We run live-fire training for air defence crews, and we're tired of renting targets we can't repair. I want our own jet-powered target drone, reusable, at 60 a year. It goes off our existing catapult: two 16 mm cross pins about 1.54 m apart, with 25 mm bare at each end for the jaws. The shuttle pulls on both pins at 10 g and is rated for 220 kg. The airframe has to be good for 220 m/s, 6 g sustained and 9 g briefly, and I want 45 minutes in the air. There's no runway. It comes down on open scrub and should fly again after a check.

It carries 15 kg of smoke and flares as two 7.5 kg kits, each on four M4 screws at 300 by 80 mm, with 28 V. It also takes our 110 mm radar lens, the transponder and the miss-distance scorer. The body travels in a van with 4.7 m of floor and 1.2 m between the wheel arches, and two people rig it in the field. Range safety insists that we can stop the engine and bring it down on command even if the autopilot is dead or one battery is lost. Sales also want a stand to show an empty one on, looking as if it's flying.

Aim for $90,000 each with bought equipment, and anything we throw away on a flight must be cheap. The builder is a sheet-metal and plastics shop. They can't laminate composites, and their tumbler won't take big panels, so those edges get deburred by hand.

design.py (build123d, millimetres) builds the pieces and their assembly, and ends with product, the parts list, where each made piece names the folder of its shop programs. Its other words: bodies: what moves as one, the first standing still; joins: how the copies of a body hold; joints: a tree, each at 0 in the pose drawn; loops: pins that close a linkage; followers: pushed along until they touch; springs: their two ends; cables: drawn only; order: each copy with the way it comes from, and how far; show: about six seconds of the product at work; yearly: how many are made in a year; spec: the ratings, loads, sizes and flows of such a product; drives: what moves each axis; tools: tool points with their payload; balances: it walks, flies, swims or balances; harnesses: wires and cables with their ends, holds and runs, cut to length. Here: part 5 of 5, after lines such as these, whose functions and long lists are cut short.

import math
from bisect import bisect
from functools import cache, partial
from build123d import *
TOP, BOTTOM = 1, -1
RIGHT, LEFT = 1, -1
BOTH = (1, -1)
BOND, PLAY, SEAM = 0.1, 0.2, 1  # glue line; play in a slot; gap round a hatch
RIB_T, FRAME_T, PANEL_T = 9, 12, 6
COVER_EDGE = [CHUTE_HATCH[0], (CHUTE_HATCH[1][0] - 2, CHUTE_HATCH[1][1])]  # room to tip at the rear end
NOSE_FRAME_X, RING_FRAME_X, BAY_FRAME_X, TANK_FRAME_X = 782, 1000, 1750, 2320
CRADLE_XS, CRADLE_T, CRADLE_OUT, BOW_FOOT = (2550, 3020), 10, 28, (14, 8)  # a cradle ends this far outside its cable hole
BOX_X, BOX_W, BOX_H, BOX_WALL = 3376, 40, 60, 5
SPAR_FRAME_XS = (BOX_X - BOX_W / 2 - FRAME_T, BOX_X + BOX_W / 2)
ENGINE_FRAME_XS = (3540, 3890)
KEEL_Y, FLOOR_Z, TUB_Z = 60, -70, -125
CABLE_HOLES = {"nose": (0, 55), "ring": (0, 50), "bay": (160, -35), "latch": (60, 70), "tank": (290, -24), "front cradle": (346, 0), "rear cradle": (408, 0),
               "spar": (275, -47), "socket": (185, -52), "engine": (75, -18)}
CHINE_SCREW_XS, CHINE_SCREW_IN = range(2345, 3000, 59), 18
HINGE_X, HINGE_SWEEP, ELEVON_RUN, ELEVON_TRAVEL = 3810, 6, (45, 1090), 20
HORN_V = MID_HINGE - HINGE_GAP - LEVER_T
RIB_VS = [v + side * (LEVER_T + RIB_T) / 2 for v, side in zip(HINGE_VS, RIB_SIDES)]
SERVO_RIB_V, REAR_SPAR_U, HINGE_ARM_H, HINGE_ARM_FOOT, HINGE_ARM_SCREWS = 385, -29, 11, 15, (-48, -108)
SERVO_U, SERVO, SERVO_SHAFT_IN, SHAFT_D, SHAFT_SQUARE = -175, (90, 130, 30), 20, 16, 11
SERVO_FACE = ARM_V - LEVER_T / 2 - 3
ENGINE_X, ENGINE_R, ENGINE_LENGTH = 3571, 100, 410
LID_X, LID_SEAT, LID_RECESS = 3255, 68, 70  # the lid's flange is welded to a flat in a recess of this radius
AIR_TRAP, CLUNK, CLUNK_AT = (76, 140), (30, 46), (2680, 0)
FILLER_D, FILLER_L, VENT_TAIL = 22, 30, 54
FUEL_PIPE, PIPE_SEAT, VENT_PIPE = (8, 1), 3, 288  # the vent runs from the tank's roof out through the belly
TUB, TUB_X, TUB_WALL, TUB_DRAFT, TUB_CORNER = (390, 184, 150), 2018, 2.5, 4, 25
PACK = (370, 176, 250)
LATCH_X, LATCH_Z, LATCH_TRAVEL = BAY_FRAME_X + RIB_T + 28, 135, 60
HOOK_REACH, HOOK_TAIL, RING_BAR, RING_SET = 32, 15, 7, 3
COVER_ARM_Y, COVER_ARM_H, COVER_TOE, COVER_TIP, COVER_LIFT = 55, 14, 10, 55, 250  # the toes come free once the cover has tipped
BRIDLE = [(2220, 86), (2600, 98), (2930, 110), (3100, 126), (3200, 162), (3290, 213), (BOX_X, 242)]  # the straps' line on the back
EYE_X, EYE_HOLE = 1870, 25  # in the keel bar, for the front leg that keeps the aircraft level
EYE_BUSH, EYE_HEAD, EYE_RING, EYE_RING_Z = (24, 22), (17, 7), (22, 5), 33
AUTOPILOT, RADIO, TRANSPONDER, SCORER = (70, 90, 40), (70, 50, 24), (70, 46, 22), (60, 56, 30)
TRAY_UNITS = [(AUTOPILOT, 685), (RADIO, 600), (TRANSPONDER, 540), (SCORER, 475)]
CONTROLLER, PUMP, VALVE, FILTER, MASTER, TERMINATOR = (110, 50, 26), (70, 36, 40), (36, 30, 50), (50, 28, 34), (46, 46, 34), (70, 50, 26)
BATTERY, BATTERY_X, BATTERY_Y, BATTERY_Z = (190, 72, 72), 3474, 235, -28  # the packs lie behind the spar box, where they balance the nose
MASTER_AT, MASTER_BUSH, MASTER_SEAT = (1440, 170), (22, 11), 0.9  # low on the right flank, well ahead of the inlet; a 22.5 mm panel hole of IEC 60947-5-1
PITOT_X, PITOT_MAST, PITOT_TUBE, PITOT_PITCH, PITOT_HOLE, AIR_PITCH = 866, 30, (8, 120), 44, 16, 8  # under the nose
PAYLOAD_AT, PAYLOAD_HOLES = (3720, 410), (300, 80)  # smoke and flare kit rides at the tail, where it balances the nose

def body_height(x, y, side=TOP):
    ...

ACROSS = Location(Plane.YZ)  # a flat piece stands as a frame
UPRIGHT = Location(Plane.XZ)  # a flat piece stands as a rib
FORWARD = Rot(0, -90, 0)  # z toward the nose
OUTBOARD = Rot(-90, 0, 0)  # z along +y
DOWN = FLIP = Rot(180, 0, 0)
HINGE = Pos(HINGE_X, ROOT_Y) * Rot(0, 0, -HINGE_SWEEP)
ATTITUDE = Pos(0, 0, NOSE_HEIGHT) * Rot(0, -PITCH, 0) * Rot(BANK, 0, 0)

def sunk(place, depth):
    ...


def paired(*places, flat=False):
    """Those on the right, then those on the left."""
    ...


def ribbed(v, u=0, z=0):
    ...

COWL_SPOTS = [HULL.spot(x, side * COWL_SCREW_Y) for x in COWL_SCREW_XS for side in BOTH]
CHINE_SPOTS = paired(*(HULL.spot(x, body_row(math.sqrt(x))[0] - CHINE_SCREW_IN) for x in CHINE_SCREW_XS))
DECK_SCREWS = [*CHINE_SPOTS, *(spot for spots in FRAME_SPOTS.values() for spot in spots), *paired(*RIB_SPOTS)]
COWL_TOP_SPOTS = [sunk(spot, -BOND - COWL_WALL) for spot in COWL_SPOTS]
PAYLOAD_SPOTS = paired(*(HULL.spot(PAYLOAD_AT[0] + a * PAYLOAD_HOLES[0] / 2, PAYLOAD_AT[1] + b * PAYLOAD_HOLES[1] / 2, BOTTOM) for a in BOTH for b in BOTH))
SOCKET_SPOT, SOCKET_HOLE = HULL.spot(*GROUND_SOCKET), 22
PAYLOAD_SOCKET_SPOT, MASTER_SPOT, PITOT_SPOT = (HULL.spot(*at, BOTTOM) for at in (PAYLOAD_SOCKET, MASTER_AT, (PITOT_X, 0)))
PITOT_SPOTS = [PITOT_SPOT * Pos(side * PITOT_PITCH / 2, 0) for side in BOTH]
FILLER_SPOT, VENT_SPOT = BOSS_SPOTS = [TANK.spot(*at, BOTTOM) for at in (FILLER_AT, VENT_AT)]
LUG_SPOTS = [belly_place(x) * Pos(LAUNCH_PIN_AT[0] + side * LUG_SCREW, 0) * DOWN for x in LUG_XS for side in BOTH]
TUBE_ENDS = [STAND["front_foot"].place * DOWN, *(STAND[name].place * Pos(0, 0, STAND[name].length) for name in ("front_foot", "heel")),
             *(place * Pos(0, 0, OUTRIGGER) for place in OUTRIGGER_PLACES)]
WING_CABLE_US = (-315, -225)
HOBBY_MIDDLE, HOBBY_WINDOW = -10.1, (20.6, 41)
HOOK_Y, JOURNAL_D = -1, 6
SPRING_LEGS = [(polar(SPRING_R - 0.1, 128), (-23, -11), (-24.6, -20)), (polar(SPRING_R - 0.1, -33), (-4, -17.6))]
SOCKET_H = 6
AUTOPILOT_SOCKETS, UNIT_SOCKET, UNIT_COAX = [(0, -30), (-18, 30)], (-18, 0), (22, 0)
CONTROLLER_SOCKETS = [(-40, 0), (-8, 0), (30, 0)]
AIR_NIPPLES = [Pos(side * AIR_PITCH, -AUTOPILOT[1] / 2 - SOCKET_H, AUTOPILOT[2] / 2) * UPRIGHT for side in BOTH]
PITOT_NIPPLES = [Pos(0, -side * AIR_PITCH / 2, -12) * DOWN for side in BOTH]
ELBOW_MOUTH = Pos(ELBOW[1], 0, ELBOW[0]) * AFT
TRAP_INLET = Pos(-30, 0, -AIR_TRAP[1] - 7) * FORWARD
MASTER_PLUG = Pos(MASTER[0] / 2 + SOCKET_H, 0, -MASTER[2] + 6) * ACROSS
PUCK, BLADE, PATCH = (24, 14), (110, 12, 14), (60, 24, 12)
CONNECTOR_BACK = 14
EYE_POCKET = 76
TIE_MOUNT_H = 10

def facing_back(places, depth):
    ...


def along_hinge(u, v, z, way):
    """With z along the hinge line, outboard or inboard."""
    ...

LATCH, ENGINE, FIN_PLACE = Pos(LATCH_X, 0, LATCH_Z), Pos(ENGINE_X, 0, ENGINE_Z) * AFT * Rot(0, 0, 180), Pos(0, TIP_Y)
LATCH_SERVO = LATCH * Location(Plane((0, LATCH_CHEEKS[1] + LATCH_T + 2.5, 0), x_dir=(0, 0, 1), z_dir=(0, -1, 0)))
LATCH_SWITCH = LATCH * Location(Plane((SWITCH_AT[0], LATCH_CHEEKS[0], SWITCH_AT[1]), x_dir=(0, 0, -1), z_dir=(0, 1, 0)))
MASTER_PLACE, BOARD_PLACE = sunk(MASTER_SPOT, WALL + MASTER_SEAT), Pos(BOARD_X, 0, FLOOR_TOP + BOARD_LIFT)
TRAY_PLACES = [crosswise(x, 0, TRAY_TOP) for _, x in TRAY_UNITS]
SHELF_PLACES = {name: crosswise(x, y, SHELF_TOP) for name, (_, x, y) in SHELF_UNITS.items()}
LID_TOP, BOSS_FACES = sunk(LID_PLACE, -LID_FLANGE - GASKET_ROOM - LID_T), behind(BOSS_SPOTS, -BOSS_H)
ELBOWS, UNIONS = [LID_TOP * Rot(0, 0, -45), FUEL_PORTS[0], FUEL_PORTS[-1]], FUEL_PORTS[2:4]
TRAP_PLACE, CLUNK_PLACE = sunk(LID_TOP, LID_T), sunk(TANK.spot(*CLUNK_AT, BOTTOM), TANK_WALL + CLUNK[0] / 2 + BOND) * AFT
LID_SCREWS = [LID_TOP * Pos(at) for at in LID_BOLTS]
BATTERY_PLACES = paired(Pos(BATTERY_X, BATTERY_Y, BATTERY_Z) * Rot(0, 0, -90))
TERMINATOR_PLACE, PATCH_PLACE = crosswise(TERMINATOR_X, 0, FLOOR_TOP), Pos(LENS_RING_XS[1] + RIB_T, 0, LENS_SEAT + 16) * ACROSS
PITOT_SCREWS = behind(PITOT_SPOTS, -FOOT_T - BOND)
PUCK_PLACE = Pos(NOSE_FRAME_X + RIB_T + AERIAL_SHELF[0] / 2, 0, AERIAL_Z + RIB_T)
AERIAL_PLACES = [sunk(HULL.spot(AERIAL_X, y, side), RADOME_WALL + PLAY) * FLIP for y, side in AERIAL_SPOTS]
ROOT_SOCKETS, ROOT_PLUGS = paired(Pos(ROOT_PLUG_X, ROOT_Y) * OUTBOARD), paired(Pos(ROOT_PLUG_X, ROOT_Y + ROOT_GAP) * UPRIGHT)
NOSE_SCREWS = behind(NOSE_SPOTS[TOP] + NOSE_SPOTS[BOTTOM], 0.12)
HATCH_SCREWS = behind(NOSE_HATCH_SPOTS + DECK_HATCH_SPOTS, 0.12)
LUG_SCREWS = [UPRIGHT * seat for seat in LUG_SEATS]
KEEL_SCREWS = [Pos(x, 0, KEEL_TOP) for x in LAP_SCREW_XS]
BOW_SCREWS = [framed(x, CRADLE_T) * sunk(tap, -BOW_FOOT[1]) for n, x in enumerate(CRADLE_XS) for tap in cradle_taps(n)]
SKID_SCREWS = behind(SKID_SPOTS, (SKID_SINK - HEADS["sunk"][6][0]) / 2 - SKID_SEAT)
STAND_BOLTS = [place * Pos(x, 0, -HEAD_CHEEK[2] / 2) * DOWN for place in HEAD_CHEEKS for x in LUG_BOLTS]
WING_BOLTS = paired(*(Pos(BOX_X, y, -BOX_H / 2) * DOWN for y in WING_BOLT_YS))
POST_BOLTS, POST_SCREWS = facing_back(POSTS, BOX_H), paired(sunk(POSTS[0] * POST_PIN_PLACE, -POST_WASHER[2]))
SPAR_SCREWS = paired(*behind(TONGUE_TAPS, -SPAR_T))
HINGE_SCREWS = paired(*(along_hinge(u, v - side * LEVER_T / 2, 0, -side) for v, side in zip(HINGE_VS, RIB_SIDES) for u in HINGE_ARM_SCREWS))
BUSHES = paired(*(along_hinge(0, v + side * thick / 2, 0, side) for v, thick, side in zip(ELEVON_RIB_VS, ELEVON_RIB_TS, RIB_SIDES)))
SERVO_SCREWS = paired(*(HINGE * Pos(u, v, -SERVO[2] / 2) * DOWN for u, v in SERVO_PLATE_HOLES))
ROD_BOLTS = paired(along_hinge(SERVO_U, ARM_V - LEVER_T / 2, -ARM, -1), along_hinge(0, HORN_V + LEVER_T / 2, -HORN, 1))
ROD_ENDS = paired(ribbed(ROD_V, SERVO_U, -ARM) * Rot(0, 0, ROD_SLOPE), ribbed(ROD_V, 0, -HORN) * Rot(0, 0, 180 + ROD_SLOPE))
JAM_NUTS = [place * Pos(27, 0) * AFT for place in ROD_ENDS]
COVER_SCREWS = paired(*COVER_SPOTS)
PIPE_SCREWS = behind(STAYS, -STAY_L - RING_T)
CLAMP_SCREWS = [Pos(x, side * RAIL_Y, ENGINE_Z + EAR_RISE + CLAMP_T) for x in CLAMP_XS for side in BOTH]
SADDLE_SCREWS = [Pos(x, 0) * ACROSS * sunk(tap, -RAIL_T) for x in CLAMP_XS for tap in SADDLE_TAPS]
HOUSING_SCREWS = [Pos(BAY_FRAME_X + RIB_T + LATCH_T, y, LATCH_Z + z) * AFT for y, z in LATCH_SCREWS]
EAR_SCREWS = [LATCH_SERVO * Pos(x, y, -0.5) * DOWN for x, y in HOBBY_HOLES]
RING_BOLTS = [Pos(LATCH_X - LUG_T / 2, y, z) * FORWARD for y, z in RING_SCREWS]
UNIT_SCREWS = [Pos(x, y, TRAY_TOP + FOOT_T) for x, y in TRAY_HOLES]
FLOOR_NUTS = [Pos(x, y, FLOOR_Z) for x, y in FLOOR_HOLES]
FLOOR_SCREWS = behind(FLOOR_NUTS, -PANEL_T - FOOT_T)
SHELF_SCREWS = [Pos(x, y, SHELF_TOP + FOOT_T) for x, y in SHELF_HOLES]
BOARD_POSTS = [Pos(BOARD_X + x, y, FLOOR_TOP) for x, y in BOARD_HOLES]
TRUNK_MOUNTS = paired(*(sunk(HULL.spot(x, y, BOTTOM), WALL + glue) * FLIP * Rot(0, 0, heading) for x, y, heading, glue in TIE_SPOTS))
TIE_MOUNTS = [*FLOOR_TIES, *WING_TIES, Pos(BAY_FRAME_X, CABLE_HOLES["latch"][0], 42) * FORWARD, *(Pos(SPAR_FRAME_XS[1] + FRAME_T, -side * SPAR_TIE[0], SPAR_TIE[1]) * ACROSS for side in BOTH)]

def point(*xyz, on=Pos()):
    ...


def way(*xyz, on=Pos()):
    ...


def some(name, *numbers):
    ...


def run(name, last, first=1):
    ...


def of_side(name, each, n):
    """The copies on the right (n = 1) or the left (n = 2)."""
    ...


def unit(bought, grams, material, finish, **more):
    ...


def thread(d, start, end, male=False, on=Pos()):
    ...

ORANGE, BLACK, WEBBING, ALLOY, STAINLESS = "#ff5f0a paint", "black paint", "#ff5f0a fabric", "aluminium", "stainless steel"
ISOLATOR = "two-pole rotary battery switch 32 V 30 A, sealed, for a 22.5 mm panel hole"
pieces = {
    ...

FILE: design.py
    "Autopilot": unit("autopilot 28 V 12 W with inertial, air data and satellite sensors", 330, ALLOY, "#a02020 paint"),
    "Radio": unit("command radio modem 28 V 10 W", 140, ALLOY, BLACK),
    "Transponder": unit("air traffic transponder 28 V 8 W", 110, ALLOY, "#2a4fa0 paint"),
    "Miss distance indicator": unit("radar miss distance indicator 28 V 5 W", 180, ALLOY, "grey paint"),
    "Satellite aerial": unit("satellite navigation patch aerial with coax lead", 50, "ABS", "white plastic"),
    "Strip aerial": unit("adhesive strip aerial 900 to 1100 MHz, SMA", 25, "ABS", "black plastic"),
    "Scoring aerial": unit("adhesive all-round aerial 2.4 GHz, SMA", 25, "ABS", "black plastic"),
    "Pitot probe": unit("pitot-static probe 8 mm on a flanged mast, nipples for 4 mm hose", 30, ALLOY, ALLOY),
    "Termination unit": unit("flight termination receiver with autopilot watchdog 28 V 3 W", 150, ALLOY, "#c8a020 paint"),
    "Battery": unit("lithium-ion battery pack 7S 25.9 V 12 Ah with protection and thermistor, XT60", 1850, "lithium cells in PVC", "#2a4fa0 plastic"),
    "Master switch case": unit(ISOLATOR, 110, "PA6-GF30", "black plastic", threads=[thread(MASTER_BUSH[0], 0, MASTER_BUSH[1], True)]),
    "Master switch key": unit(ISOLATOR, 8, "PA6-GF30", "red plastic"),
    "Switch nut": unit("panel nut M22 x 1", 8, "brass", "chrome", threads=[thread(MASTER_BUSH[0], 0, 4)]),
    "Root socket": unit("blind-mate circular connector with floating insert, 4 sockets, 7.5 A", 16, ALLOY, ALLOY),
    "Root plug": unit("blind-mate circular connector, 4 pins, 7.5 A", 18, ALLOY, ALLOY),
    "Ground socket": unit("ground supply socket 28 V 10 A with flush cap", 40, ALLOY, "#8a5a48 paint"),
    "Payload socket": unit("payload socket 28 V 5 A and CAN, 4 pins, with flush cap", 40, ALLOY, ALLOY),
}

RISE, SINK_WAY, TO_TAIL, TO_NOSE, TO_RIGHT, TO_LEFT = way(0, 0, 1), way(0, 0, -1), way(1, 0, 0), way(-1, 0, 0), way(0, 1, 0), way(0, -1, 0)


def put(names, source=None, travel=60):
    step = {"put": [names] if isinstance(names, str) else names}
    return {**step, "from": source, "travel": travel} if source else step


def led(names, *moves):
    """Put in by several straight moves, given from its place outward."""
    return {**put(names), "path": [[v * math.hypot(*move) for v in way(*move)] for move in moves]}


def driven(name, places, numbers=None, travel=25, sense=1):
    """Each of these copies along its own z; those that share a direction go in one step."""
    ways = {}
    for n in numbers or range(1, len(places) + 1):
        ways.setdefault(tuple(way(0, 0, sense, on=places[n - 1])), []).append(f"{name}-{n}")
    return [put(names, list(source), travel) for source, names in ways.items()]


def backed(name, places, numbers=None, travel=12):
    return driven(name, places, numbers, travel, -1)


def group(name, *inside):
    return {"group": name, "steps": list(inside)}


def joined(kind, base, *names):
    return [[base, name, kind] for name in names]


bodies, joints, loops, drives, joins, wings = {"airframe": []}, [], [], [], [], []
for n, side, hinge in ((1, "Right", HINGE), (2, "Left", FLIP * HINGE)):
    low, out, inward = side.lower(), (TO_RIGHT, TO_LEFT)[n - 1], (TO_LEFT, TO_RIGHT)[n - 1]
    axis, back, aft, ahead = (way(*v, on=hinge) for v in ((0, 1, 0), (0, -1, 0), (1, 0, 0), (-1, 0, 0)))
    droop = axis if n == 1 else back  # a positive angle lowers the trailing edge
    at_arm, at_horn = 2 * n - 1, 2 * n
    elevon_ribs = [f"Elevon {name}-{n}" for name in ("inner rib", "horn", "outer rib")]
    elevon_spars = [f"Elevon {name} spar-{n}" for name in ("inner", "outer")]
    bodies[f"{low} elevon"] = [f"Elevon skin A-{n}", f"Elevon skin B-{n}", *elevon_ribs, *elevon_spars, *of_side("Hinge bush", 3, n), *(f"Rod {name}-{at_horn}" for name in ("end ball", "bolt", "washer", "nut"))]
    bodies[f"{low} servo arm"] = [*(f"{name}-{n}" for name in ("Elevon servo shaft", "Servo arm", "Arm washer", "Arm screw")), *(f"Rod {name}-{at_arm}" for name in ("end ball", "bolt", "washer", "nut"))]
    bodies[f"{low} pushrod"] = [f"Pushrod-{n}", *of_side("Rod end body", 2, n), *of_side("Jam nut", 2, n)]
    joints += [
        {"name": f"{low} elevon", "type": "hinge", "on": "airframe", "moves": f"{low} elevon", "at": point(0, HORN_V, 0, on=hinge), "axis": droop, "range": [-ELEVON_TRAVEL, ELEVON_TRAVEL]},
        {"name": f"{low} servo", "type": "hinge", "on": "airframe", "moves": f"{low} servo arm", "at": point(SERVO_U, SERVO_FACE, 0, on=hinge), "axis": droop},
        {"name": f"{low} rod end", "type": "hinge", "on": f"{low} servo arm", "moves": f"{low} pushrod", "at": point(0, 0, 0, on=ROD_ENDS[at_arm - 1]), "axis": droop},  # both rod ends are balls
    ]
    loops.append({"between": [f"{low} pushrod", f"{low} elevon"], "at": point(0, 0, 0, on=ROD_ENDS[at_horn - 1]), "axis": droop})
    drives.append({"joint": f"{low} elevon", "by": [f"Elevon servo case-{n}", f"Elevon servo shaft-{n}"], "rated": 42, "peak": 63, "speed": 120})  # after arm and horn

    upper, lower, fin_in, fin_out = (f"{side} {name}-1" for name in ("upper skin", "lower skin", "fin inner", "fin outer"))
    members = [f"{name}-{n}" for name in ("Main spar", "Rear spar", "Root rib", "Inner rib", "Servo rib", "Middle rib", "Fin rib", "Outer rib", "Tip rib", "Nose strip")]
    fin_members = [f"Fin {name}-{n}" for name in ("spar", "top cap", "foot cap", "nose strip")]
    cover_nuts, strips = of_side("Cover nut", 4, n), of_side("Cover strip", 2, n)
    joins += [
        *joined("glue", upper, lower, fin_in, *members, f"Tie mount-{3 + n}"), *joined("glue", lower, fin_in, *members, *strips),
        *joined("glue", fin_out, fin_in, *fin_members), *joined("glue", fin_in, *fin_members), *joined("glue", f"Fin spar-{n}", f"Tip rib-{n}", f"Fin rib-{n}"),
        *joined("glue", f"Servo plate-{n}", f"Servo rib-{n}", f"Middle rib-{n}"), *joined("glue", f"Root rib-{n}", f"Root pin-{n}", f"Root plug-{n}", f"Spar tongue-{n}"),
        *([arm, f"{rib} rib-{n}", "glue"] for arm, rib in zip(of_side("Hinge arm", 3, n), ("Inner", "Middle", "Outer"))), *([nut, strips[k // 2], "glue"] for k, nut in enumerate(cover_nuts)),
        *joined("glue", f"Elevon skin A-{n}", f"Elevon skin B-{n}", *elevon_ribs, *elevon_spars), *joined("glue", f"Elevon skin B-{n}", *elevon_ribs, *elevon_spars),
        [f"Servo arm-{n}", f"Elevon servo shaft-{n}", "glue"],
        *([bush, rib, "press"] for bush, rib in zip(of_side("Hinge bush", 3, n), elevon_ribs)),
    ]
    threes, fours, sixes = (range(each * (n - 1) + 1, each * n + 1) for each in (3, 4, 6))
    wings += [
        group(f"{low} spar", put(f"Spar tongue-{n}"), put(f"Main spar-{n}", RISE, 80), *driven("Spar screw", SPAR_SCREWS, fours, 36), put(f"Root rib-{n}", inward, 230),
              put([f"Root pin-{n}", f"Root plug-{n}"], out, 30)),
        group(f"{low} rear spar", put(f"Rear spar-{n}"), put(of_side("Hinge arm", 3, n), ahead, 45)),
        group(f"{low} inner rib", put(f"Inner rib-{n}"), put(f"Grommet-{4 + 2 * n}", back, 15)),
        group(f"{low} servo bay", put(f"Servo plate-{n}"), put([f"Servo rib-{n}", f"Middle rib-{n}"], SINK_WAY), put(f"Grommet-{5 + 2 * n}", back, 15)),
        group(f"{low} servo", put([f"Elevon servo case-{n}", f"Elevon servo shaft-{n}"]), *(put(f"{name}-{n}", axis, 20) for name in ("Servo arm", "Arm washer", "Arm screw"))),
        group(f"{low} lower skin", put(lower), put(strips, RISE), *backed("Cover nut", COVER_SCREWS, fours)),
        group(f"{low} fin", put(fin_out), *(put(member, inward) for member in fin_members), put(fin_in, inward, 300)),
        group(f"{low} elevon", put(f"Elevon skin {'AB'[n - 1]}-{n}"), put(elevon_ribs, SINK_WAY), put(elevon_spars, SINK_WAY),
              *driven("Hinge bush", BUSHES, threes, 8), put(f"Elevon skin {'BA'[n - 1]}-{n}", SINK_WAY)),
        group(f"{low} pushrod", put(f"Pushrod-{n}"), *backed("Jam nut", JAM_NUTS, (at_arm, at_horn), 20),
              *(put([f"Rod end body-{k}", f"Rod end ball-{k}"], way(-1, 0, 0, on=ROD_ENDS[k - 1]), 20) for k in (at_arm, at_horn))),
        group(f"{low} wing", put(upper), put(f"@{low} spar", SINK_WAY, 90), put(f"Tip rib-{n}", SINK_WAY), put(f"Nose strip-{n}", SINK_WAY),
              *(put(f"@{low} {name}", SINK_WAY, 90) for name in ("rear spar", "servo bay", "inner rib")), put([f"Fin rib-{n}", f"Outer rib-{n}"], SINK_WAY),
              put(of_side("Hinge washer", 6, n), SINK_WAY), *driven("Hinge screw", HINGE_SCREWS, sixes, 26),
              *(led(f"Hinge nut-{k}", Plane(HINGE_SCREWS[k - 1]).z_dir * -8, (0, 0, -60)) for k in sixes),
              put(f"Tie mount-{3 + n}", SINK_WAY, 80), put(f"@{low} servo", SINK_WAY), *driven("Servo screw", SERVO_SCREWS, fours, 40), put(f"@{low} lower skin", SINK_WAY),
              put(f"{side} servo cover-1", SINK_WAY), *driven("Cover screw", COVER_SCREWS, fours), put(f"@{low} fin", out, 300), put(f"@{low} elevon", aft, 240), put(f"Hinge rod-{n}", back, 1400),
              *backed("Rod washer", ROD_BOLTS, (at_arm, at_horn), 5), put(f"@{low} pushrod", SINK_WAY, 30), *driven("Rod bolt", ROD_BOLTS, (at_arm, at_horn), 30), *backed("Rod nut", ROD_BOLTS, (at_arm, at_horn))),
        put(f"@{low} wing", out, 230),
    ]

bodies["rotor"] = ["Turbojet rotor-1"]
bodies["hook"] = ["Latch hook-1", "Drive pin-1"]
bodies["latch horn"] = ["Latch servo horn-1"]
bodies["switch plunger"] = ["Latch switch plunger-1"]
bodies["cover"] = ["Parachute cover-1", "Front cover bow-1", "Rear cover bow-1", *run("Cover arm", 2), "Latch ring-1", *run("Ring screw", 2), *run("Ring nut", 2)]
bodies["master key"] = ["Master switch key-1"]
joints += [
    {"name": "engine", "type": "hinge", "on": "airframe", "moves": "rotor", "at": point(0, 0, 190, on=ENGINE), "axis": TO_TAIL},
    {"name": "latch", "type": "hinge", "on": "airframe", "moves": "hook", "at": point(0, HOOK_Y, 0, on=LATCH), "axis": TO_RIGHT, "range": [0, LATCH_TRAVEL]},
    {"name": "latch servo", "type": "hinge", "on": "airframe", "moves": "latch horn", "at": point(0, 0, 8, on=LATCH_SERVO), "axis": TO_RIGHT},
    {"name": "latch switch", "type": "slide", "on": "airframe", "moves": "switch plunger", "at": point(-2.5, 8.1, 3.2, on=LATCH_SWITCH), "axis": TO_NOSE, "range": [-0.2, 0.8]},
    {"name": "parachute cover", "type": "turn-slide", "on": "airframe", "moves": "cover", "at": point(COVER_EDGE[1][0], 0, body_height(COVER_EDGE[1][0], 0)), "axis": RISE, "about": TO_RIGHT,
     "range": {"turn": [0, COVER_TIP], "slide": [0, COVER_LIFT]}, "after": {"latch": LATCH_TRAVEL, "parachute cover.turn": COVER_TIP},
     "holds_by": "load", "comes_out": True},  # the pilot chute tips it, and the wind takes it away
    {"name": "master switch", "type": "hinge", "on": "airframe", "moves": "master key", "at": point(0, 0, MASTER_BUSH[1], on=MASTER_PLACE), "axis": way(0, 0, 1, on=MASTER_PLACE), "range": [0, 90],
     "holds_by": ["Master switch case-1", "Master switch key-1"]},
]
loops.append({"between": ["latch horn", "hook"], "type": "slot", "at": point(-HOOK_TAIL, 0, 15, on=LATCH_SERVO), "axis": TO_RIGHT, "along": RISE})
drives += [
    {"joint": "engine", "by": ["Turbojet case-1", "Turbojet rotor-1"], "rated": 0.3, "peak": 0.6, "speed": 366000},  # the starter's torque; the engine's output is 780 N of thrust
    {"joint": "latch", "by": ["Latch servo case-1", "Latch servo horn-1"], "rated": 1, "peak": 2.7, "speed": 380},  # at 6 V
]

FORE_FRAMES = ["Ring frame-1", "Bay frame-1", "Tank frame-1"]
AFT_FRAMES = ["Front spar frame-1", "Rear spar frame-1", "Front engine frame-1", "Rear engine frame-1"]
BODY_RIBS = ["Right body rib-1", "Left body rib-1"]
NOSE_FRAMES = ["Lens ring-1", "Lens frame-1", "Nose frame-1"]
CHINE_STRAPS, CHINE_NUTS = ["Right chine strap-1", "Left chine strap-1"], len(CHINE_SCREW_XS)
joins += [  # metal is bonded with toughened epoxy on primed faces; under the aft deck the same paste is cast on the frames as a shim; plastic is bedded in elastic polyurethane
    *joined("weld", "Spine-1", "Front foot-1", "Rear foot-1"), *joined("weld", "Rear foot-1", *run("Outrigger", 2), "Heel-1"),  # MAG fillets
    *joined("weld", "Front post-1", "Front foot-1", "Head plate-1"), *joined("weld", "Rear post-1", "Heel-1", "Post brace-1", "Head plate-2"), ["Post brace-1", "Heel-1", "weld"],
    *([f"Head cheek-{n}", f"Head plate-{n}", "weld"] for n in (1, 2)),
    *([plug, tube, "press"] for plug, tube in zip(run("Tube plug", 5), ["Front foot-1", "Front foot-1", "Heel-1", *run("Outrigger", 2)])),

    *joined("glue", "Belly shell-1", "Fore deck-1", "Lower joint band-1", *FORE_FRAMES, *AFT_FRAMES, "Front cradle-1", "Rear cradle-1",
            *run("Keel longeron", 2), *CHINE_STRAPS, *BODY_RIBS, *run("Trunk mount", 12), "Front keel bar-1", "Rear keel bar-1", "Skid bar-1", *run("Payload nut", 8)),
    ["Front keel bar-1", "Bay frame-1", "glue"], *joined("glue", "Rear keel bar-1", *AFT_FRAMES[2:]), ["Payload socket-1", "Belly shell-1", "glue"],
    *joined("glue", "Skid bar-1", "Front keel bar-1", "Tank frame-1", "Front cradle-1", "Rear cradle-1", *AFT_FRAMES[:2], "Rear keel bar-1"),
    ["Launch pin-1", "Front lug-1", "press"], ["Launch pin-2", "Rear lug-1", "press"], *joined("glue", "Deck joint band-1", "Tank frame-1", "Fore deck-1"),
    *joined("glue", "Fore deck-1", "Upper joint band-1", "Deck doubler-1", *FORE_FRAMES[:2], *CHINE_STRAPS), ["Deck doubler-1", "Deck land-1", "glue"],
    *joined("glue", "Aft deck-1", *run("Cowl nut", 6), "Ground socket-1"),
    *([strap, nut, "glue"] for n, strap in enumerate(CHINE_STRAPS, 1) for nut in of_side("Deck nut", CHINE_NUTS, n)),
    *joined("glue", "Aft deck-1", "Right bridle-1", "Left bridle-1"),  # the straps lie on tear-off tape
    *([frame, longeron, "glue"] for frame in FORE_FRAMES for longeron in run("Keel longeron", 2) + CHINE_STRAPS),
    *([frame, rib, "glue"] for frame in AFT_FRAMES for rib in BODY_RIBS), *([socket, rib, "glue"] for socket, rib in zip(run("Root socket", 2), BODY_RIBS)),
    *([f"{end} {half} liner-1", f"{end} {ring}-1", "glue"] for end in ("Front", "Rear") for half, ring in (("cradle", "cradle"), ("bow", "tank bow"))),
    *joined("glue", "Spar box-1", *AFT_FRAMES[:2], *run("Nut plate", 2)),
    *joined("glue", "Upper joint band-1", *run("Band nut", 4)), *joined("glue", "Lower joint band-1", *run("Band nut", 8, 5)),
    *joined("glue", "Nose land-1", *run("Hatch nut", 6)), *joined("glue", "Deck land-1", *run("Hatch nut", 12, 7)),
    *joined("glue", "Nose lower shell-1", "Nose upper shell-1", *NOSE_FRAMES, "Front bearer web-1", "Rear bearer web-1", *run("Strip aerial", 2), *run("Pitot nut", 2)),
    *joined("glue", "Nose upper shell-1", "Nose land-1", "Strip aerial-3", *NOSE_FRAMES), *joined("glue", "Aerial shelf-1", "Nose frame-1", "Satellite aerial-1"), ["Scoring aerial-1", "Lens frame-1", "glue"],
    *joined("glue", "Front bearer-1", "Front bearer web-1", *run("Mount nut", 2)), *joined("glue", "Rear bearer-1", "Rear bearer web-1", *run("Mount nut", 4, 3)), *joined("press", "Avionics tray-1", *run("Clinch nut", 8)),
    *joined("glue", "Equipment floor-1", *run("Keel longeron", 2), *run("Floor nut", 2), *run("Tie mount", 3)),
    *(join for n in (1, 2) for join in joined("glue", f"Battery shelf-{n}", *AFT_FRAMES[1:3], *of_side("Battery nut", 8, n))),
    *([f"Strap pad-{n}", f"Battery strap-{n}", "glue"] for n in range(1, 5)), ["Front tank pad-1", "Tank frame-1", "glue"], *joined("glue", "Front spar frame-1", *run("Rear tank pad", 2)),
    *joined("glue", "Pump shelf-1", *AFT_FRAMES[1:3], *run("Shelf nut", 8)), *joined("glue", "Rear spar frame-1", *run("Tie mount", 8, 7)),
    *joined("weld", "Fuel tank-1", "Tank flange-1", *run("Tank boss", 2)), ["Heat blanket-1", "Turbojet case-1", "clamp"],
    ["Vent pipe-1", "Vent fitting-1", "press"],  # a collet and an O-ring in the fitting grip the pipe
    ["Right duct half-1", "Left duct half-1", "weld"], *joined("glue", "Right duct half-1", "Right inlet cowl-1", "Inlet cheek-1"),
    *joined("glue", "Left duct half-1", "Left inlet cowl-1", "Inlet cheek-2"), *joined("glue", "Cowl-1", *run("Inlet cheek", 2)),
    *joined("clamp", "Turbojet case-1", *run("Engine saddle", 2), *run("Engine clamp", 2)), *([block, f"Engine clamp-{n}", "weld"] for n in (1, 2) for block in of_side("Ear block", 2, n)),
    *joined("weld", "Inner pipe-1", "Bell mouth-1", "Pipe carrier-1", "Pipe spacer-1"), ["Outer pipe-1", "Pipe carrier-1", "weld"],  # TIG; the spacer slides in the outer wall
    *joined("glue", "Parachute tub-1", *run("Tub strip", 2)), *([strip, longeron, "glue"] for strip, longeron in zip(run("Tub strip", 2), run("Keel longeron", 2))),
    ["Parachute-1", "Parachute tub-1", "rests"],
    *joined("glue", "Bay frame-1", *run("Housing nut", 4), "Tie mount-6"), ["Drive pin-1", "Latch hook-1", "press"],
    *joined("glue", "Front cover bow-1", "Parachute cover-1", *run("Cover arm", 2), *run("Ring nut", 2)), *joined("glue", "Rear cover bow-1", "Parachute cover-1", *run("Cover arm", 2)),
]

PLUMB = [0, 0, 1]
order = [
    put("Spine-1"), put(["Front foot-1", "Rear foot-1"], PLUMB), put([*run("Outrigger", 2), "Heel-1"], PLUMB), put("Post brace-1", PLUMB), put(["Front post-1", "Rear post-1"], PLUMB, 320),
    put(run("Head plate", 2), PLUMB), put(run("Head cheek", 2), PLUMB), *driven("Tube plug", [ATTITUDE.inverse() * place for place in TUBE_ENDS]),
    *(group(f"{end.lower()} lug", put(f"{end} lug-1"), put(f"Launch pin-{n}", TO_RIGHT), *backed("Lug bush", LUG_SPOTS, (2 * n - 1, 2 * n))) for n, end in ((1, "Front"), (2, "Rear"))),
    group("belly", put("Belly shell-1"), put(["Front keel bar-1", "Rear keel bar-1", "Lower joint band-1"], RISE, 220), put("Skid bar-1", RISE, 220),
          *driven("Keel screw", KEEL_SCREWS, travel=35), put("@front lug", way(0, 0, 1, on=LUG_SPOTS[0])), put("@rear lug", way(0, 0, 1, on=LUG_SPOTS[2])),
          put(["Front skid-1", "Rear skid-1"], SINK_WAY), put(["Master switch case-1", "Master switch key-1"], way(0, 0, -1, on=MASTER_PLACE)),
          *driven("Switch nut", [MASTER_SPOT]), *driven("Payload socket", [PAYLOAD_SOCKET_SPOT], travel=45),
          *driven("Front lug screw", LUG_SCREWS[:2], travel=75), *driven("Rear lug screw", LUG_SCREWS[2:3], travel=55), *driven("Long lug screw", LUG_SCREWS[3:], travel=70),
          *driven("Skid screw", SKID_SCREWS, travel=70),
          *backed("Band nut", NOSE_SCREWS, range(5, 9)), *backed("Payload nut", PAYLOAD_SPOTS), *driven("Blanking screw", PAYLOAD_SPOTS), *driven("Trunk mount", TRUNK_MOUNTS, travel=15)),
    put("@belly", RISE), *driven("Stand bolt", STAND_BOLTS, travel=21),

    group("latch", put("Latch housing-1"),
          group("pivot", put("Hook pivot-1"), put("Spring spacer-1", TO_RIGHT, 30), put("Hook spring-1", TO_RIGHT, 25)), led("@pivot", (0, 11, 0), (60, 0, 0)), put("Pivot nut-1", TO_LEFT, 15),
          group("hook", put("Latch hook-1"), put("Drive pin-1", TO_RIGHT, 35)), led("@hook", (0, 6.75, 0), (60, 0, 0)), put("Hook clip-1", TO_NOSE, 12),
          led(["Latch switch case-1", "Latch switch plunger-1"], (30, 0, 0)), put(run("Switch screw", 2), TO_RIGHT, 12),
          put(["Latch servo case-1", "Latch servo horn-1"], TO_RIGHT, 25), *driven("Ear washer", EAR_SCREWS, travel=35), *driven("Ear screw", EAR_SCREWS, travel=35)),
    group("fore frames", put("Bay frame-1"), put(run("Keel longeron", 2), SINK_WAY, 110), put("Ring frame-1", TO_NOSE), put("Tank frame-1", TO_TAIL), put("Front tank pad-1", TO_TAIL),
          put(CHINE_STRAPS[0], TO_RIGHT), put(CHINE_STRAPS[1], TO_LEFT), *backed("Deck nut", CHINE_SPOTS, travel=4),
          put([*run("Grommet", 5, 2), *run("Long grommet", 2), "Tie mount-6"], TO_NOSE, 18),
          *backed("Housing nut", HOUSING_SCREWS), put("@latch", TO_TAIL), *driven("Housing screw", HOUSING_SCREWS, travel=70)),
    put("@fore frames", RISE, 220), put(["Front cradle-1", "Rear cradle-1"], RISE, 220), put([*run("Cradle grommet", 4), "Front cradle liner-1", "Rear cradle liner-1"], RISE, 160),
    *(group(f"battery {n}", put(f"Battery shelf-{n}"), put(of_side("Battery nut", 8, n), SINK_WAY), put(of_side("Battery stop", 2, n), RISE), put(of_side("Stop screw", 4, n), RISE),
            put(f"Battery-{n}", RISE), put(of_side("Strap pad", 2, n), RISE), put(of_side("Battery strap", 2, n), RISE, 100), put(of_side("Strap screw", 4, n), RISE)) for n in (1, 2)),
    group("centre section", put("Spar box-1"), put(run("Nut plate", 2), RISE), put(run("Bridle post", 2), RISE), *driven("Post bolt", POST_BOLTS, travel=85),
          put("Front spar frame-1", TO_NOSE), put(run("Rear tank pad", 2), TO_NOSE), put("Rear spar frame-1", TO_TAIL),
          put(["Pump shelf-1", *run("Tie mount", 8, 7), *run("Long grommet", 6, 5)], TO_TAIL), put("@battery 1", TO_TAIL), put("@battery 2", TO_TAIL),
          *backed("Shelf nut", SHELF_SCREWS), put("Front engine frame-1", TO_TAIL), put(run("Engine rail", 2), TO_TAIL),
          *(led(some(name, n, n + 1), (-30, 0, 0), (0, 0, 150)) for n in (1, 3) for name in ("Rail washer", "Rail screw")), put("Rear engine frame-1", TO_TAIL),
          put(run("Engine saddle", 2), RISE, 120), *driven("Saddle screw", SADDLE_SCREWS, travel=30),
          put(BODY_RIBS[0], TO_RIGHT), put(BODY_RIBS[1], TO_LEFT), put("Root socket-1", TO_LEFT, 20), put("Root socket-2", TO_RIGHT, 20),
          put(run("Long grommet", 4, 3), TO_NOSE, 18), put(run("Long grommet", 9, 7), TO_TAIL, 18)),
    group("fuel line", put("Fuel pump-1"), *driven("Fuel union", UNIONS), put("Fuel filter-1", TO_LEFT), put("Fuel valve-1", TO_RIGHT), *driven("Feed fitting", ELBOWS, (2, 3))),
    put("@centre section", RISE, 220), put("Engine controller-1", RISE, 200), put("@fuel line", RISE, 200), *driven("Shelf screw", SHELF_SCREWS, travel=200),
    group("floor", put("Equipment floor-1"), *backed("Floor nut", FLOOR_NUTS), put([*run("Board standoff", 6), *run("Tie mount", 3)], RISE), *backed("Standoff nut", BOARD_POSTS)),
    put("@floor", RISE, 300), put(["Termination unit-1", "Power board-1"], RISE, 100), *driven("Floor screw", FLOOR_SCREWS), put(run("Board screw", 6), RISE),
    group("lid", put("Tank lid-1"), put(["Lid gasket-1", "Air trap-1"], SINK_WAY, 170), *driven("Feed fitting", ELBOWS, (1,))),
    group("clunk", put("Clunk-1")),  # its hose is fitted on the bench, and it is let down through the flange
    group("vent", put("Vent pipe-1"), *driven("Vent fitting", [VENT_SPOT])),
    group("tank", put("Fuel tank-1"), put("Tank flange-1", RISE), *driven("Tank boss", BOSS_SPOTS), *driven("Fuelling coupling", [FILLER_SPOT]), put("@vent", way(0, 0, 1, on=VENT_SPOT), VENT_PIPE + 10),
          led("@clunk", (0, 0, 60), (LID_X - CLUNK_AT[0], 0, 0), (0, 0, 200)), put("@lid", RISE, 200), *driven("Lid screw", LID_SCREWS)),
    put("@tank", RISE, 380), put(["Front bow liner-1", "Rear bow liner-1"], RISE, 220), put(["Front tank bow-1", "Rear tank bow-1", "Deck joint band-1"], RISE, 220),
    *driven("Bow screw", BOW_SCREWS), put(run("Tub strip", 2), RISE, 350), put("Parachute tub-1", RISE, 350), put("Bridle eye-1", RISE, 350),

    put("Parachute-1", RISE, 350),
    group("cover frame", put("Front cover bow-1"), *backed("Ring nut", RING_BOLTS), put("Latch ring-1", TO_NOSE), *driven("Ring screw", RING_BOLTS),
          group("cover arms", put("Rear cover bow-1"), put(run("Cover arm", 2), SINK_WAY)), put("@cover arms", SINK_WAY)),
    led("@cover frame", (-8, 0, -1.5), (0, 0, 150)),
    group("aft deck", put("Aft deck-1"), *backed("Cowl nut", COWL_SPOTS), *driven("Ground socket", [SOCKET_SPOT], travel=45)),
    group("fore deck", put("Fore deck-1"), put(["Deck doubler-1", "Upper joint band-1"], SINK_WAY, 220), put("Deck land-1", SINK_WAY, 220),
          *backed("Hatch nut", HATCH_SCREWS, range(7, 13)), *backed("Band nut", NOSE_SCREWS, range(1, 5))),
    put("@fore deck", RISE, 220), put("@aft deck", RISE, 220), *driven("Deck screw", DECK_SCREWS, travel=12),
    group("inlet", put("Right duct half-1"), put("Left duct half-1", TO_LEFT), put(["Right inlet cowl-1", "Inlet cheek-1"], TO_RIGHT, 140), put(["Left inlet cowl-1", "Inlet cheek-2"], TO_LEFT, 140)),
    group("cowl", put("Cowl-1"), put("@inlet", SINK_WAY, 280)),
    *(group(f"band {n}", put(f"Engine clamp-{n}"), put(of_side("Ear block", 2, n), SINK_WAY)) for n in (1, 2)),
    group("engine", put(["Turbojet case-1", "Turbojet rotor-1"]), put("Heat blanket-1", TO_TAIL, 130)),
    led("@engine", (26, 0, 0), (0, 0, 320)), *(put(f"@band {n}", RISE, 130) for n in (1, 2)), *driven("Clamp screw", CLAMP_SCREWS),
    led("Firewall-1", (100, 0, 36), (60, 0, 0)), put(run("Pipe stay", 4), TO_TAIL, 30),
    group("tailpipe", put("Inner pipe-1"), put("Bell mouth-1", TO_NOSE), put("Pipe carrier-1", TO_TAIL, 220), put("Pipe spacer-1", TO_TAIL), put("Outer pipe-1", TO_TAIL, 220)),
    put("@tailpipe", TO_TAIL, 100), *driven("Pipe screw", PIPE_SCREWS), led("@cowl", (-26, 0, 26), (0, 0, 280)), *driven("Cowl screw", COWL_TOP_SPOTS),

    *wings, *driven("Wing bolt", WING_BOLTS, travel=110),

    group("lens", put("Lens frame-1"), put("Radar lens-1", TO_NOSE), put("Lens ring-1", TO_NOSE), put("Scoring aerial-1", TO_TAIL)),
    group("tray", put("Avionics tray-1"), put(run("Clinch nut", 8), SINK_WAY, 20), put(["Autopilot-1", "Radio-1", "Transponder-1", "Miss distance indicator-1"], RISE), *driven("Unit screw", UNIT_SCREWS)),
    *(group(f"{end.lower()} bearer", put(f"{end} bearer-1"), put(of_side("Mount nut", 2, n), SINK_WAY), put(f"{end} bearer web-1", SINK_WAY), put(of_side("Rubber mount", 2, n), RISE))
      for n, end in ((1, "Front"), (2, "Rear"))),
    group("nose top", put("Nose upper shell-1"), put("Nose land-1", SINK_WAY, 180), *backed("Hatch nut", HATCH_SCREWS, range(1, 7)), *driven("Strip aerial", AERIAL_PLACES, (3,))),
    group("nose", put("Nose lower shell-1"), *(put(name, RISE, 140) for name in ("@lens", "@front bearer", "@rear bearer", "Nose frame-1")), put(["Grommet-1", "Aerial shelf-1"], TO_TAIL, 20),
          put("Satellite aerial-1", RISE), *driven("Strip aerial", AERIAL_PLACES[:2]), *backed("Pitot nut", PITOT_SPOTS), *driven("Pitot probe", [PITOT_SPOT]),
          *driven("Pitot screw", PITOT_SCREWS, travel=14), put("@tray", RISE, 200), put(run("Tray screw", 4), RISE), put("@nose top", RISE, 200)),
    put("@nose", TO_NOSE), *driven("Nose screw", NOSE_SCREWS),

    put(["Right bridle-1", "Left bridle-1"], RISE, 25), *driven("Post washer", POST_SCREWS), *driven("Post screw", POST_SCREWS, travel=55), *backed("Post nut", POST_SCREWS, travel=14),
    put(["Parachute cover-1", "Nose hatch-1", "Deck hatch-1"], RISE), *driven("Hatch screw", HATCH_SCREWS),
]


# ---------------------------------------------------------------- wiring

def wire_end(copy, by, place, **more):
    """A wire end or plug that leaves along the z of its place."""
    return {"on": copy, "by": by, "at": point(0, 0, 0, on=place), "out": way(0, 0, 1, on=place), "row": way(1, 0, 0, on=place), **more}


def on_top(place, size, spot):
    return place * Pos(*spot, size[2] + SOCKET_H)


def on_board(reference):
    return {"board": "Power board-1", "ref": reference}


def ties(*numbers, bundle=6):
    names, places = run("Trunk mount", len(TRUNK_MOUNTS)) + run("Tie mount", len(TIE_MOUNTS)), TRUNK_MOUNTS + TIE_MOUNTS
    return {f"tie {n}": {"tie": names[n - 1], "at": point(0, 0, TIE_MOUNT_H + bundle / 2 + 0.3, on=places[n - 1]), "along": way(1, 0, 0, on=places[n - 1])} for n in numbers}


def breakout(at, heading):
    return {"at": point(*at), "along": way(*heading)}


def through(hole, x, side=RIGHT, thick=RIB_T):
    """Points before and behind a grommet."""
    y, z = CABLE_HOLES[hole]
    return [point(x - 6, side * y, z), point(x + thick + 6, side * y, z)]


def cores(start, finish, *rows):
    """rows: net, the pin at each end, gauge, colour, amps."""
    return [[net, f"{start}.{a}", f"{finish}.{b}", f"AWG{gauge} PTFE {colour}", amps] for net, a, b, gauge, colour, amps in rows]


def can_pair(start, finish, high, low):
    return {"kind": "2x0.14 screened twisted pair PTFE", "d": 2.6, "from": start, "to": finish, "cores": [["CANH", *map(str, high), "white", 0.05], ["CANL", *map(str, low), "blue", 0.05]]}


def supply_pair(finish, amps, *rows):
    """From the board; rows: net, and the pin at each end."""
    return {"kind": "2x0.5 twisted pair PTFE", "d": 3, "from": "board", "to": finish,
            "cores": [[net, str(a), str(b), colour, amps] for (net, a, b), colour in zip(rows, ("red", "black"))]}


def braided(*via):
    return {"via": list(via), "cover": "braid"}


def along_body(side):
    """The ties, and the way from the first of them to behind the spar box."""
    numbers = (13, *range(1, 7)) if side == RIGHT else (14, *range(7, 13))
    passes = [through("bay", BAY_FRAME_X, side), [], through("tank", TANK_FRAME_X, side, FRAME_T), through("front cradle", CRADLE_XS[0], side), [],
              through("rear cradle", CRADLE_XS[1], side), through("spar", SPAR_FRAME_XS[0], side, SPAR_BAY)]
    return numbers, [stop for n, length, points in zip(numbers, BODY_RUNS, passes) for stop in (f"tie {n}", length, *points)]


def ready_made(name, after, kind, d, start, finish, length, *points):
    return {"name": name, "after": after, "ends": {"a": start, "b": finish}, "runs": [["a", length, *points, "b"]], "cables": [{"kind": kind, "d": d, "from": "a", "to": "b"}]}


def coax(name, *way_there):
    return ready_made(name, "Tray screw-1", "coax RG178", 1.8, *way_there)


def elbow(n, **more):
    return wire_end(f"Feed fitting-{n}", "fitting", ELBOWS[n - 1] * ELBOW_MOUTH, **more)


def air_hose(name, n):
    return ready_made(name, "Tray screw-1", "PU hose 4x2.5", 4, wire_end("Pitot probe-1", "fitting", sunk(PITOT_SPOT, -BOND) * PITOT_NIPPLES[n]),
                      wire_end("Autopilot-1", "fitting", TRAY_PLACES[0] * AIR_NIPPLES[n]), 180, point(NOSE_FRAME_X + 20, BOTH[n] * AIR_PITCH, -25))


def battery(n):
    return wire_end(f"Battery-{n}", "XT60", BATTERY_PLACES[n - 1] * Pos(BATTERY[0] / 2 + SOCKET_H, 0, BATTERY[2] - 22) * ACROSS)


def socket_back(copy, plug, spot):
    return wire_end(copy, plug, spot * Pos(-SOCKET_HOLE / 2, 0, -28) * FORWARD)


def root_socket(n):
    return wire_end(f"Root socket-{n}", "solder", facing_back(ROOT_SOCKETS, CONNECTOR_BACK)[n - 1], pitch=3)


def controller(n, plug):
    return wire_end("Engine controller-1", plug, on_top(SHELF_PLACES["controller"], CONTROLLER, CONTROLLER_SOCKETS[n]))


def engine_port(by, side):
    return wire_end("Turbojet case-1", by, ENGINE * Pos(ENGINE_R + 8, -side * 22, 64) * Rot(90 * side, 0, 0), after="Clamp screw-1")


def fork_runs(side):
    """Under a battery's shelf to the wing's root, and aft to the socket in the skin."""
    return [braided("fork", 250, point(3475, side * 315, -46), point(3492, side * 375, -30), "root"),
            braided("fork", 385, *through("socket", ENGINE_FRAME_XS[0], side, FRAME_T), point(3630, side * 260, -10), "socket")]


def pack_cable(net, live_pins, ground_pins):
    """Two cores share each solder cup of the pack's plug, which is made for 4 mm2."""
    return {"kind": "4x1.3 PTFE cable", "d": 5.2, "from": "board", "to": "battery",
            "cores": [*([net, str(pin), "2", "red", 4] for pin in live_pins), *(["GND", str(pin), "1", "black", 4] for pin in ground_pins)]}


def wing_lead(n):
    def on_wing(place):
        return paired(place)[n - 1]

    grommets = [point(0, 0, 0, on=on_wing(ribbed(v, u))) for v, u in zip((RIB_VS[0], SERVO_RIB_V), WING_CABLE_US)]
    return {
        "name": f"{('Right', 'Left')[n - 1]} wing lead", "after": f"Servo screw-{4 * n}", "holds": ties(15 + n, bundle=5),
        "ends": {"root": wire_end(f"Root plug-{n}", "solder", facing_back(ROOT_PLUGS, CONNECTOR_BACK)[n - 1], pitch=3),
                 "servo": wire_end(f"Elevon servo case-{n}", "Micro-Fit 2x2", on_wing(along_hinge(WING_CABLE_US[1], SERVO_FACE - SERVO[1] - 4, 0, -1)))},
        "runs": [braided("root", 245, grommets[0], f"tie {15 + n}", 230, grommets[1], "servo")],
        "wires": cores("root", "servo", (("RIGHT", "LEFT")[n - 1], 1, 1, 20, "red", 1.4), ("GND", 2, 2, 20, "black", 1.4)),
        "cables": [can_pair("root", "servo", (3, 3), (4, 4))],
    }


SPAR_BAY, BODY_RUNS = BOX_W + 2 * FRAME_T, (335, 215, 320, 278, 194, 300, 325)
(RIGHT_TIES, RIGHT_WAY), (LEFT_TIES, LEFT_WAY) = along_body(RIGHT), along_body(LEFT)
TRAY_ENDS = {"radio": "Radio-1", "transponder": "Transponder-1", "scorer": "Miss distance indicator-1"}
SWITCH_POLES = [("RAW", "red"), ("RAW", "red"), ("KEEP", "yellow"), ("BUS", "orange"), ("BUS", "orange"), ("ESSENTIAL", "white")]

# Rails
#   RAW        both 25.9 V batteries (12 Ah, 20 A fuse each) and the 28 V ground socket (10 A fuse), each through an ideal diode
#   BUS        RAW through one pole of the master switch; 5.5 A in flight, 10 A while starting, 12.5 A with both servos at their peak
#   ESSENTIAL  RAW or the backup battery (5 A fuse each), through ideal diodes (KEEP) and the switch's other pole; 2.5 A
#   +6V        3 A converter on ESSENTIAL
# Consumers
#   engine controller    BUS, 8 A fuse, CAN; Trunk. It drives starter and igniter and reads speed and exhaust heat (Engine lead), and drives the pump (Pump lead)
#   elevon servos        BUS, 5 A at peak, 6.3 A fuse each, command and encoder on CAN; Trunk or Right trunk, root connector, wing lead
#   payload socket       BUS, 3 A fuse; the kit is fired over CAN; Right trunk
#   fuel valve           ESSENTIAL, 1 A fuse, low-side switch Q1; Trunk
#   autopilot            ESSENTIAL, 3 A fuse; Nose link. It feeds radio, transponder and miss distance indicator (Tray loom)
#   termination unit     ESSENTIAL, 1 A fuse; Termination lead. The autopilot's orders to valve and latch pass through it
#   latch servo, switch  +6V, pulse from the termination unit, input of the autopilot; Latch lead
# Stop: the master switch, worked from outside, cuts batteries and ground supply alike. On the autopilot's order, on a command to its own receiver,
# or when the autopilot's pulses stop, the termination unit drops FUEL_ON, the valve shuts, and the latch then frees the parachute.
harnesses = [
    {"name": "Supply lead", "after": "Board screw-1", "ends": {"switch": wire_end("Master switch case-1", "Mini-Fit 2x3", MASTER_PLACE * MASTER_PLUG), "board": on_board("J1")},
     "runs": [braided("switch", 190, point(1525, 125, -22), point(1536, 65, 8), "board")],
     "wires": cores("switch", "board", *((net, pin, pin, 16, colour, 3) for pin, (net, colour) in enumerate(SWITCH_POLES, 1)))},
    {"name": "Trunk", "after": "Board screw-1",
     "ends": {"board": on_board("J2"), "root": root_socket(2), "controller": controller(0, "Micro-Fit 2x2"), "battery": battery(2),
              "valve": wire_end("Fuel valve-1", "Micro-Fit 2x1", sunk(SHELF_PLACES["valve"], -VALVE[2])), "socket": socket_back("Ground socket-1", "Mini-Fit 2x1", SOCKET_SPOT)},
     "holds": {**ties(*LEFT_TIES, bundle=10), **ties(19, bundle=8), "fork": breakout((3432, -272, -50), (1, 0, 0)), "shelf": breakout((3424, -88, -26), (0, 1, 2))},
     "runs": [braided("board", 170, point(1605, -45, 14), point(1622, -66, -25), *LEFT_WAY, "fork"), *fork_runs(LEFT),
              braided("fork", 165, point(3455, -245, -56), "tie 19", 55, "shelf"), ["shelf", 95, point(3434, -58, 4), "controller"],
              ["shelf", 120, point(3436, -76, 8), point(3466, -84, 22), "battery"], ["shelf", 245, point(3440, -60, 16), point(3462, 10, 14), point(3490, 70, 16), "valve"]],
     "wires": [*cores("board", "socket", ("EXT", 3, 1, 16, "orange", 6), ("GND", 11, 2, 16, "black", 6)),
               *cores("board", "controller", ("ENGINE", 4, 1, 18, "red", 2.5), ("GND", 12, 3, 18, "black", 2.5))],
     "cables": [pack_cable("MAIN", (1, 2), (9, 10)), supply_pair("root", 1.4, ("LEFT", 5, 1), ("GND", 13, 2)), supply_pair("valve", 0.3, ("VALVE", 6, 1), ("VALVE_LOW", 14, 2)),
                can_pair("board", "controller", (7, 2), (15, 4)), can_pair("board", "root", (8, 3), (16, 4))]},
    {"name": "Right trunk", "after": "Board screw-1",
     "ends": {"board": on_board("J3"), "root": root_socket(1), "battery": battery(1), "socket": socket_back("Payload socket-1", "Micro-Fit 2x2", PAYLOAD_SOCKET_SPOT)},
     "holds": {**ties(*RIGHT_TIES, bundle=9), **ties(20), "fork": breakout((3432, 272, -50), (1, 0, 0))},
     "runs": [braided("board", 165, point(1605, 46, 12), point(1622, 66, -25), *RIGHT_WAY, "fork"), *fork_runs(RIGHT),
              braided("fork", 165, point(3455, 245, -56), "tie 20", 165, point(3426, 86, -25), point(3462, 84, 20), "battery")],
     "cables": [pack_cable("BACKUP", (5, 6), (11, 12)), supply_pair("root", 1.4, ("RIGHT", 4, 1), ("GND", 10, 2)), supply_pair("socket", 1, ("PAYLOAD", 3, 1), ("GND", 9, 3)),
                can_pair("board", "root", (1, 3), (7, 4)), can_pair("board", "socket", (2, 2), (8, 4))]},
    {"name": "Termination lead", "after": "Board screw-1",
     "ends": {"board": on_board("J6"), "unit": wire_end("Termination unit-1", "Micro-Fit 2x3", on_top(TERMINATOR_PLACE, TERMINATOR, UNIT_SOCKET), keyed="by its two rows; the board's plug has one")},
     "runs": [braided("board", 145, point(1390, -4, 8), "unit")],
     "wires": cores("board", "unit", ("GUARD", 1, 1, 22, "red", 0.1), ("GND", 2, 4, 22, "black", 0.1), ("LATCH_ASK", 3, 2, 24, "yellow", 0.01), ("FUEL_ASK", 4, 3, 24, "blue", 0.01),
                    ("LATCH", 5, 5, 24, "orange", 0.01), ("FUEL_ON", 6, 6, 24, "violet", 0.01))},
    wing_lead(1), wing_lead(2),
    {"name": "Latch lead", "after": "Board screw-1",
     "ends": {"board": on_board("J5"), "servo": wire_end("Latch servo case-1", "lead", LATCH_SERVO * Pos(HOBBY_MIDDLE - 20.2, 0, -22) * FORWARD),
              "switch": wire_end("Latch switch case-1", "solder", LATCH_SWITCH * Pos(-3.6, -7.9, 3.2) * UPRIGHT, pitch=8.8)},
     "holds": {**ties(18, bundle=4), "fork": breakout((BAY_FRAME_X + 22, *CABLE_HOLES["latch"]), (1, 0, 0))},
     "runs": [braided("board", 340, point(1530, 50, 34), point(1620, 56, 40), point(1700, 58, 2), "tie 18", 60, point(BAY_FRAME_X, *CABLE_HOLES["latch"]), "fork"), ["fork", 45, "servo"],
              ["fork", 135, point(1812, 25, 78), point(1822, -12, 105), "switch"]],
     "wires": [*cores("board", "servo", ("+6V", 1, 2, 22, "red", 1), ("GND", 4, 1, 22, "brown", 1), ("LATCH", 2, 3, 24, "orange", 0.01)),
               *cores("board", "switch", ("SHUT", 3, 2, 24, "green", 0.01), ("GND", 5, 1, 24, "black", 0.01))]},
    {"name": "Nose link", "after": "Nose screw-1", "holds": ties(15),
     "ends": {"board": on_board("J4"), "autopilot": wire_end("Autopilot-1", "Micro-Fit 2x4", on_top(TRAY_PLACES[0], AUTOPILOT, AUTOPILOT_SOCKETS[0]))},
     "runs": [braided("board", 200, point(1405, -52, 0), "tie 15", 640, *through("ring", RING_FRAME_X)[::-1], *through("nose", NOSE_FRAME_X)[::-1], "autopilot")],
     "wires": cores("board", "autopilot", ("AVIONICS", 1, 1, 22, "red", 1.3), ("GND", 5, 5, 22, "black", 1.3), ("LATCH_ASK", 3, 3, 24, "orange", 0.01), ("SHUT", 4, 4, 24, "green", 0.01),
                    ("FUEL_ASK", 7, 7, 24, "violet", 0.01), ("SENSE", 8, 8, 24, "grey", 0.01)),
     "cables": [can_pair("board", "autopilot", (2, 2), (6, 6))]},
    {"name": "Tray loom", "after": "Tray screw-1",
     "ends": {"autopilot": wire_end("Autopilot-1", "Micro-Fit 2x6", on_top(TRAY_PLACES[0], AUTOPILOT, AUTOPILOT_SOCKETS[1])),
              **{name: wire_end(copy, "Micro-Fit 2x2", on_top(TRAY_PLACES[n], TRAY_UNITS[n][0], UNIT_SOCKET), keyed="by the length of its branch") for n, (name, copy) in enumerate(TRAY_ENDS.items(), 1)}},
     "holds": {"first": breakout((628, -18, 46), (-1, 0, 0)), "second": breakout((568, -18, 44), (-1, 0, 0))},
     "runs": [braided("autopilot", 40, "first", 65, "second"), ["first", 55, "radio"], ["second", 55, "transponder"], ["second", 115, "scorer"]],
     "wires": [wire for k, name in enumerate(TRAY_ENDS) for wire in cores("autopilot", name, ("AVIONICS", 2 * k + 1, 1, 24, "red", 0.4), ("GND", 2 * k + 7, 3, 24, "black", 0.4),
                                                                          (f"TX{k + 1}", 2 * k + 2, 2, 24, "white", 0.01), (f"RX{k + 1}", 2 * k + 8, 4, 24, "blue", 0.01))]},
    {"name": "Engine lead", "after": "@tank", "ends": {"controller": controller(1, "Micro-Fit 2x4"), "engine": engine_port("Micro-Fit 2x4", LEFT)},
     "runs": [braided("controller", 435, point(3470, -35, -4), *through("engine", ENGINE_FRAME_XS[0], LEFT, FRAME_T), point(3590, -88, 30), point(3594, -88, 130), point(3626, -68, 180), "engine")],
     "wires": cores("controller", "engine", ("STARTER", 1, 1, 18, "red", 4), ("GND", 5, 5, 18, "black", 4), ("IGNITER", 2, 2, 20, "yellow", 2), ("GND", 6, 6, 20, "black", 2)),
     "cables": [{"kind": "4x0.14 screened cable", "d": 3.2, "from": "controller", "to": "engine",
                 "cores": [[net, pin, pin, colour, 0.01] for net, pin, colour in (("SPEED_A", "3", "blue"), ("SPEED_B", "7", "brown"), ("HEAT_A", "4", "green"), ("HEAT_B", "8", "white"))]}]},
    {"name": "Pump lead", "after": "Shelf screw-1", "ends": {"controller": controller(2, "Micro-Fit 1x3"), "pump": wire_end("Fuel pump-1", "lead", sunk(SHELF_PLACES["pump"], -PUMP[2]))},
     "runs": [{"via": ["controller", 100, point(3474, 20, -4), "pump"], "cover": "twisted"}],
     "wires": cores("controller", "pump", *((f"PUMP_{phase}", n, n, 22, colour, 1.5) for n, (phase, colour) in enumerate(zip("UVW", ("red", "yellow", "blue")), 1)))},
    coax("Satellite feeder", wire_end("Autopilot-1", "SMA", on_top(TRAY_PLACES[0], AUTOPILOT, UNIT_COAX)), wire_end("Satellite aerial-1", "lead", PUCK_PLACE * Pos(0, PUCK[0], PUCK[1] / 2) * OUTBOARD),
         280, point(715, 42, 62), point(NOSE_FRAME_X, 76, 40), point(820, 80, 80)),
    coax("Radio feeder", wire_end("Radio-1", "SMA", on_top(TRAY_PLACES[1], RADIO, UNIT_COAX)), wire_end("Strip aerial-1", "SMA", sunk(AERIAL_PLACES[0], -BLADE[2])),
         345, point(635, 55, 42), point(NOSE_FRAME_X, 80, 5)),
    coax("Transponder feeder", wire_end("Transponder-1", "SMA", on_top(TRAY_PLACES[2], TRANSPONDER, UNIT_COAX)), wire_end("Strip aerial-2", "SMA", sunk(AERIAL_PLACES[1], -BLADE[2])),
         445, point(575, 8, 68), point(670, -50, 62), point(NOSE_FRAME_X, -80, 5)),
    coax("Scoring feeder", wire_end("Miss distance indicator-1", "SMA", on_top(TRAY_PLACES[3], SCORER, UNIT_COAX)), wire_end("Scoring aerial-1", "SMA", sunk(PATCH_PLACE, -PATCH[2])),
         210, point(440, 18, 58)),
    ready_made("Termination feeder", "Nose screw-1", "coax RG178", 1.8, wire_end("Termination unit-1", "SMA", on_top(TERMINATOR_PLACE, TERMINATOR, UNIT_COAX)),
               wire_end("Strip aerial-3", "SMA", sunk(AERIAL_PLACES[2], -BLADE[2])), 575, point(1280, 12, 25), point(RING_FRAME_X, -62, 35)),
    air_hose("Pitot hose", 0), air_hose("Static hose", 1),
    ready_made("Clunk hose", "Clunk-1", "soft FKM fuel hose 8x6", 8, wire_end("Air trap-1", "fitting", TRAP_PLACE * TRAP_INLET),
               wire_end("Clunk-1", "fitting", sunk(CLUNK_PLACE, -CLUNK[1] / 2)), 545),  # the clunk falls where the fuel does
    ready_made("Feed hose", "@tank", "PU fuel hose 8x6", 8, elbow(1), elbow(2), 375, point(3305, -55, 101), point(3350, -100, 102), point(3405, -118, 96), point(3490, -122, 60)),
    ready_made("Engine hose", "Clamp screw-1", "braided PTFE fuel hose 8x6 in fire sleeve", 10, elbow(3), engine_port("fitting", RIGHT), 330, point(3512, 112, 70), point(3560, 108, 135), point(3620, 80, 178)),
]

product = {
    "name": "Jet target drone on its display stand",
    "yearly": 60,
    "pieces": pieces,
    "bodies": bodies,
    "joins": joins,
    "joints": joints,
    "loops": loops,
    "drives": drives,
    "followers": [{"joint": "latch switch", "between": ["Latch switch plunger-1", "Drive pin-1"], "toward": 1}],
    "springs": [{"copy": "Hook spring-1", "from": ["airframe", point(SPRING_LEGS[0][-1][0], -6.1, SPRING_LEGS[0][-1][1], on=LATCH)],
                 "to": ["hook", point(SPRING_LEGS[1][-1][0], -11.9, SPRING_LEGS[1][-1][1], on=LATCH)]}],
    "cables": [  # the three legs of the bridle inside the bay
        *({"d": 8, "finish": WEBBING, "through": [["airframe", point(TUB_X + 140, side * PACK[1] / 2, 85), way(1, side * 0.4, 0)],
                                                  ["airframe", point(BRIDLE[0][0], side * (BRIDLE[0][1] - 4), body_height(*BRIDLE[0]) - 10), RISE]]} for side in BOTH),
        {"d": 8, "finish": WEBBING, "through": [["airframe", point(EYE_X, 20, TUB_Z + EYE_POCKET), SINK_WAY], ["airframe", point(EYE_X, 0, TUB_Z + EYE_RING_Z + 12), TO_LEFT],
                                                ["airframe", point(EYE_X, -20, TUB_Z + EYE_POCKET), RISE]]},
    ],
    "harnesses": harnesses,
    "tools": [{"on": "Belly shell-1", "at": point(PAYLOAD_AT[0], side * PAYLOAD_AT[1], body_height(*PAYLOAD_AT, BOTTOM)), "payload_kg": 7.5} for side in BOTH],  # 15 kg in all
    "balances": True,
    "order": order,
    "show": [
        {"move": {"master switch": 90, "engine": 720}, "seconds": 0.6, "steady": True},
        {"move": {"right elevon": -ELEVON_TRAVEL, "left elevon": -ELEVON_TRAVEL, "engine": 2160}, "seconds": 0.9},
        {"move": {"right elevon": ELEVON_TRAVEL, "left elevon": -ELEVON_TRAVEL, "engine": 3600}, "seconds": 0.9},
        {"move": {"right elevon": -ELEVON_TRAVEL, "left elevon": ELEVON_TRAVEL, "engine": 5040}, "seconds": 0.9},
        {"move": {"right elevon": 0, "left elevon": 0, "engine": 5760}, "seconds": 0.7},
        {"move": {"latch": LATCH_TRAVEL}, "seconds": 0.4},
        {"move": {"parachute cover.turn": COVER_TIP}, "seconds": 0.9},
        {"move": {"parachute cover.slide": COVER_LIFT}, "seconds": 0.7},
    ],
    "spec": {"grams": 118000, "volts": 28,
             "flows": [{"of": "kerosene", "bar": 0.1, "in": point(0, 0, VENT_TAIL - 2, on=BOSS_FACES[1]), "out": point(0, 0, -2, on=ELBOWS[0] * ELBOW_MOUTH), "bore": 5}]},
}
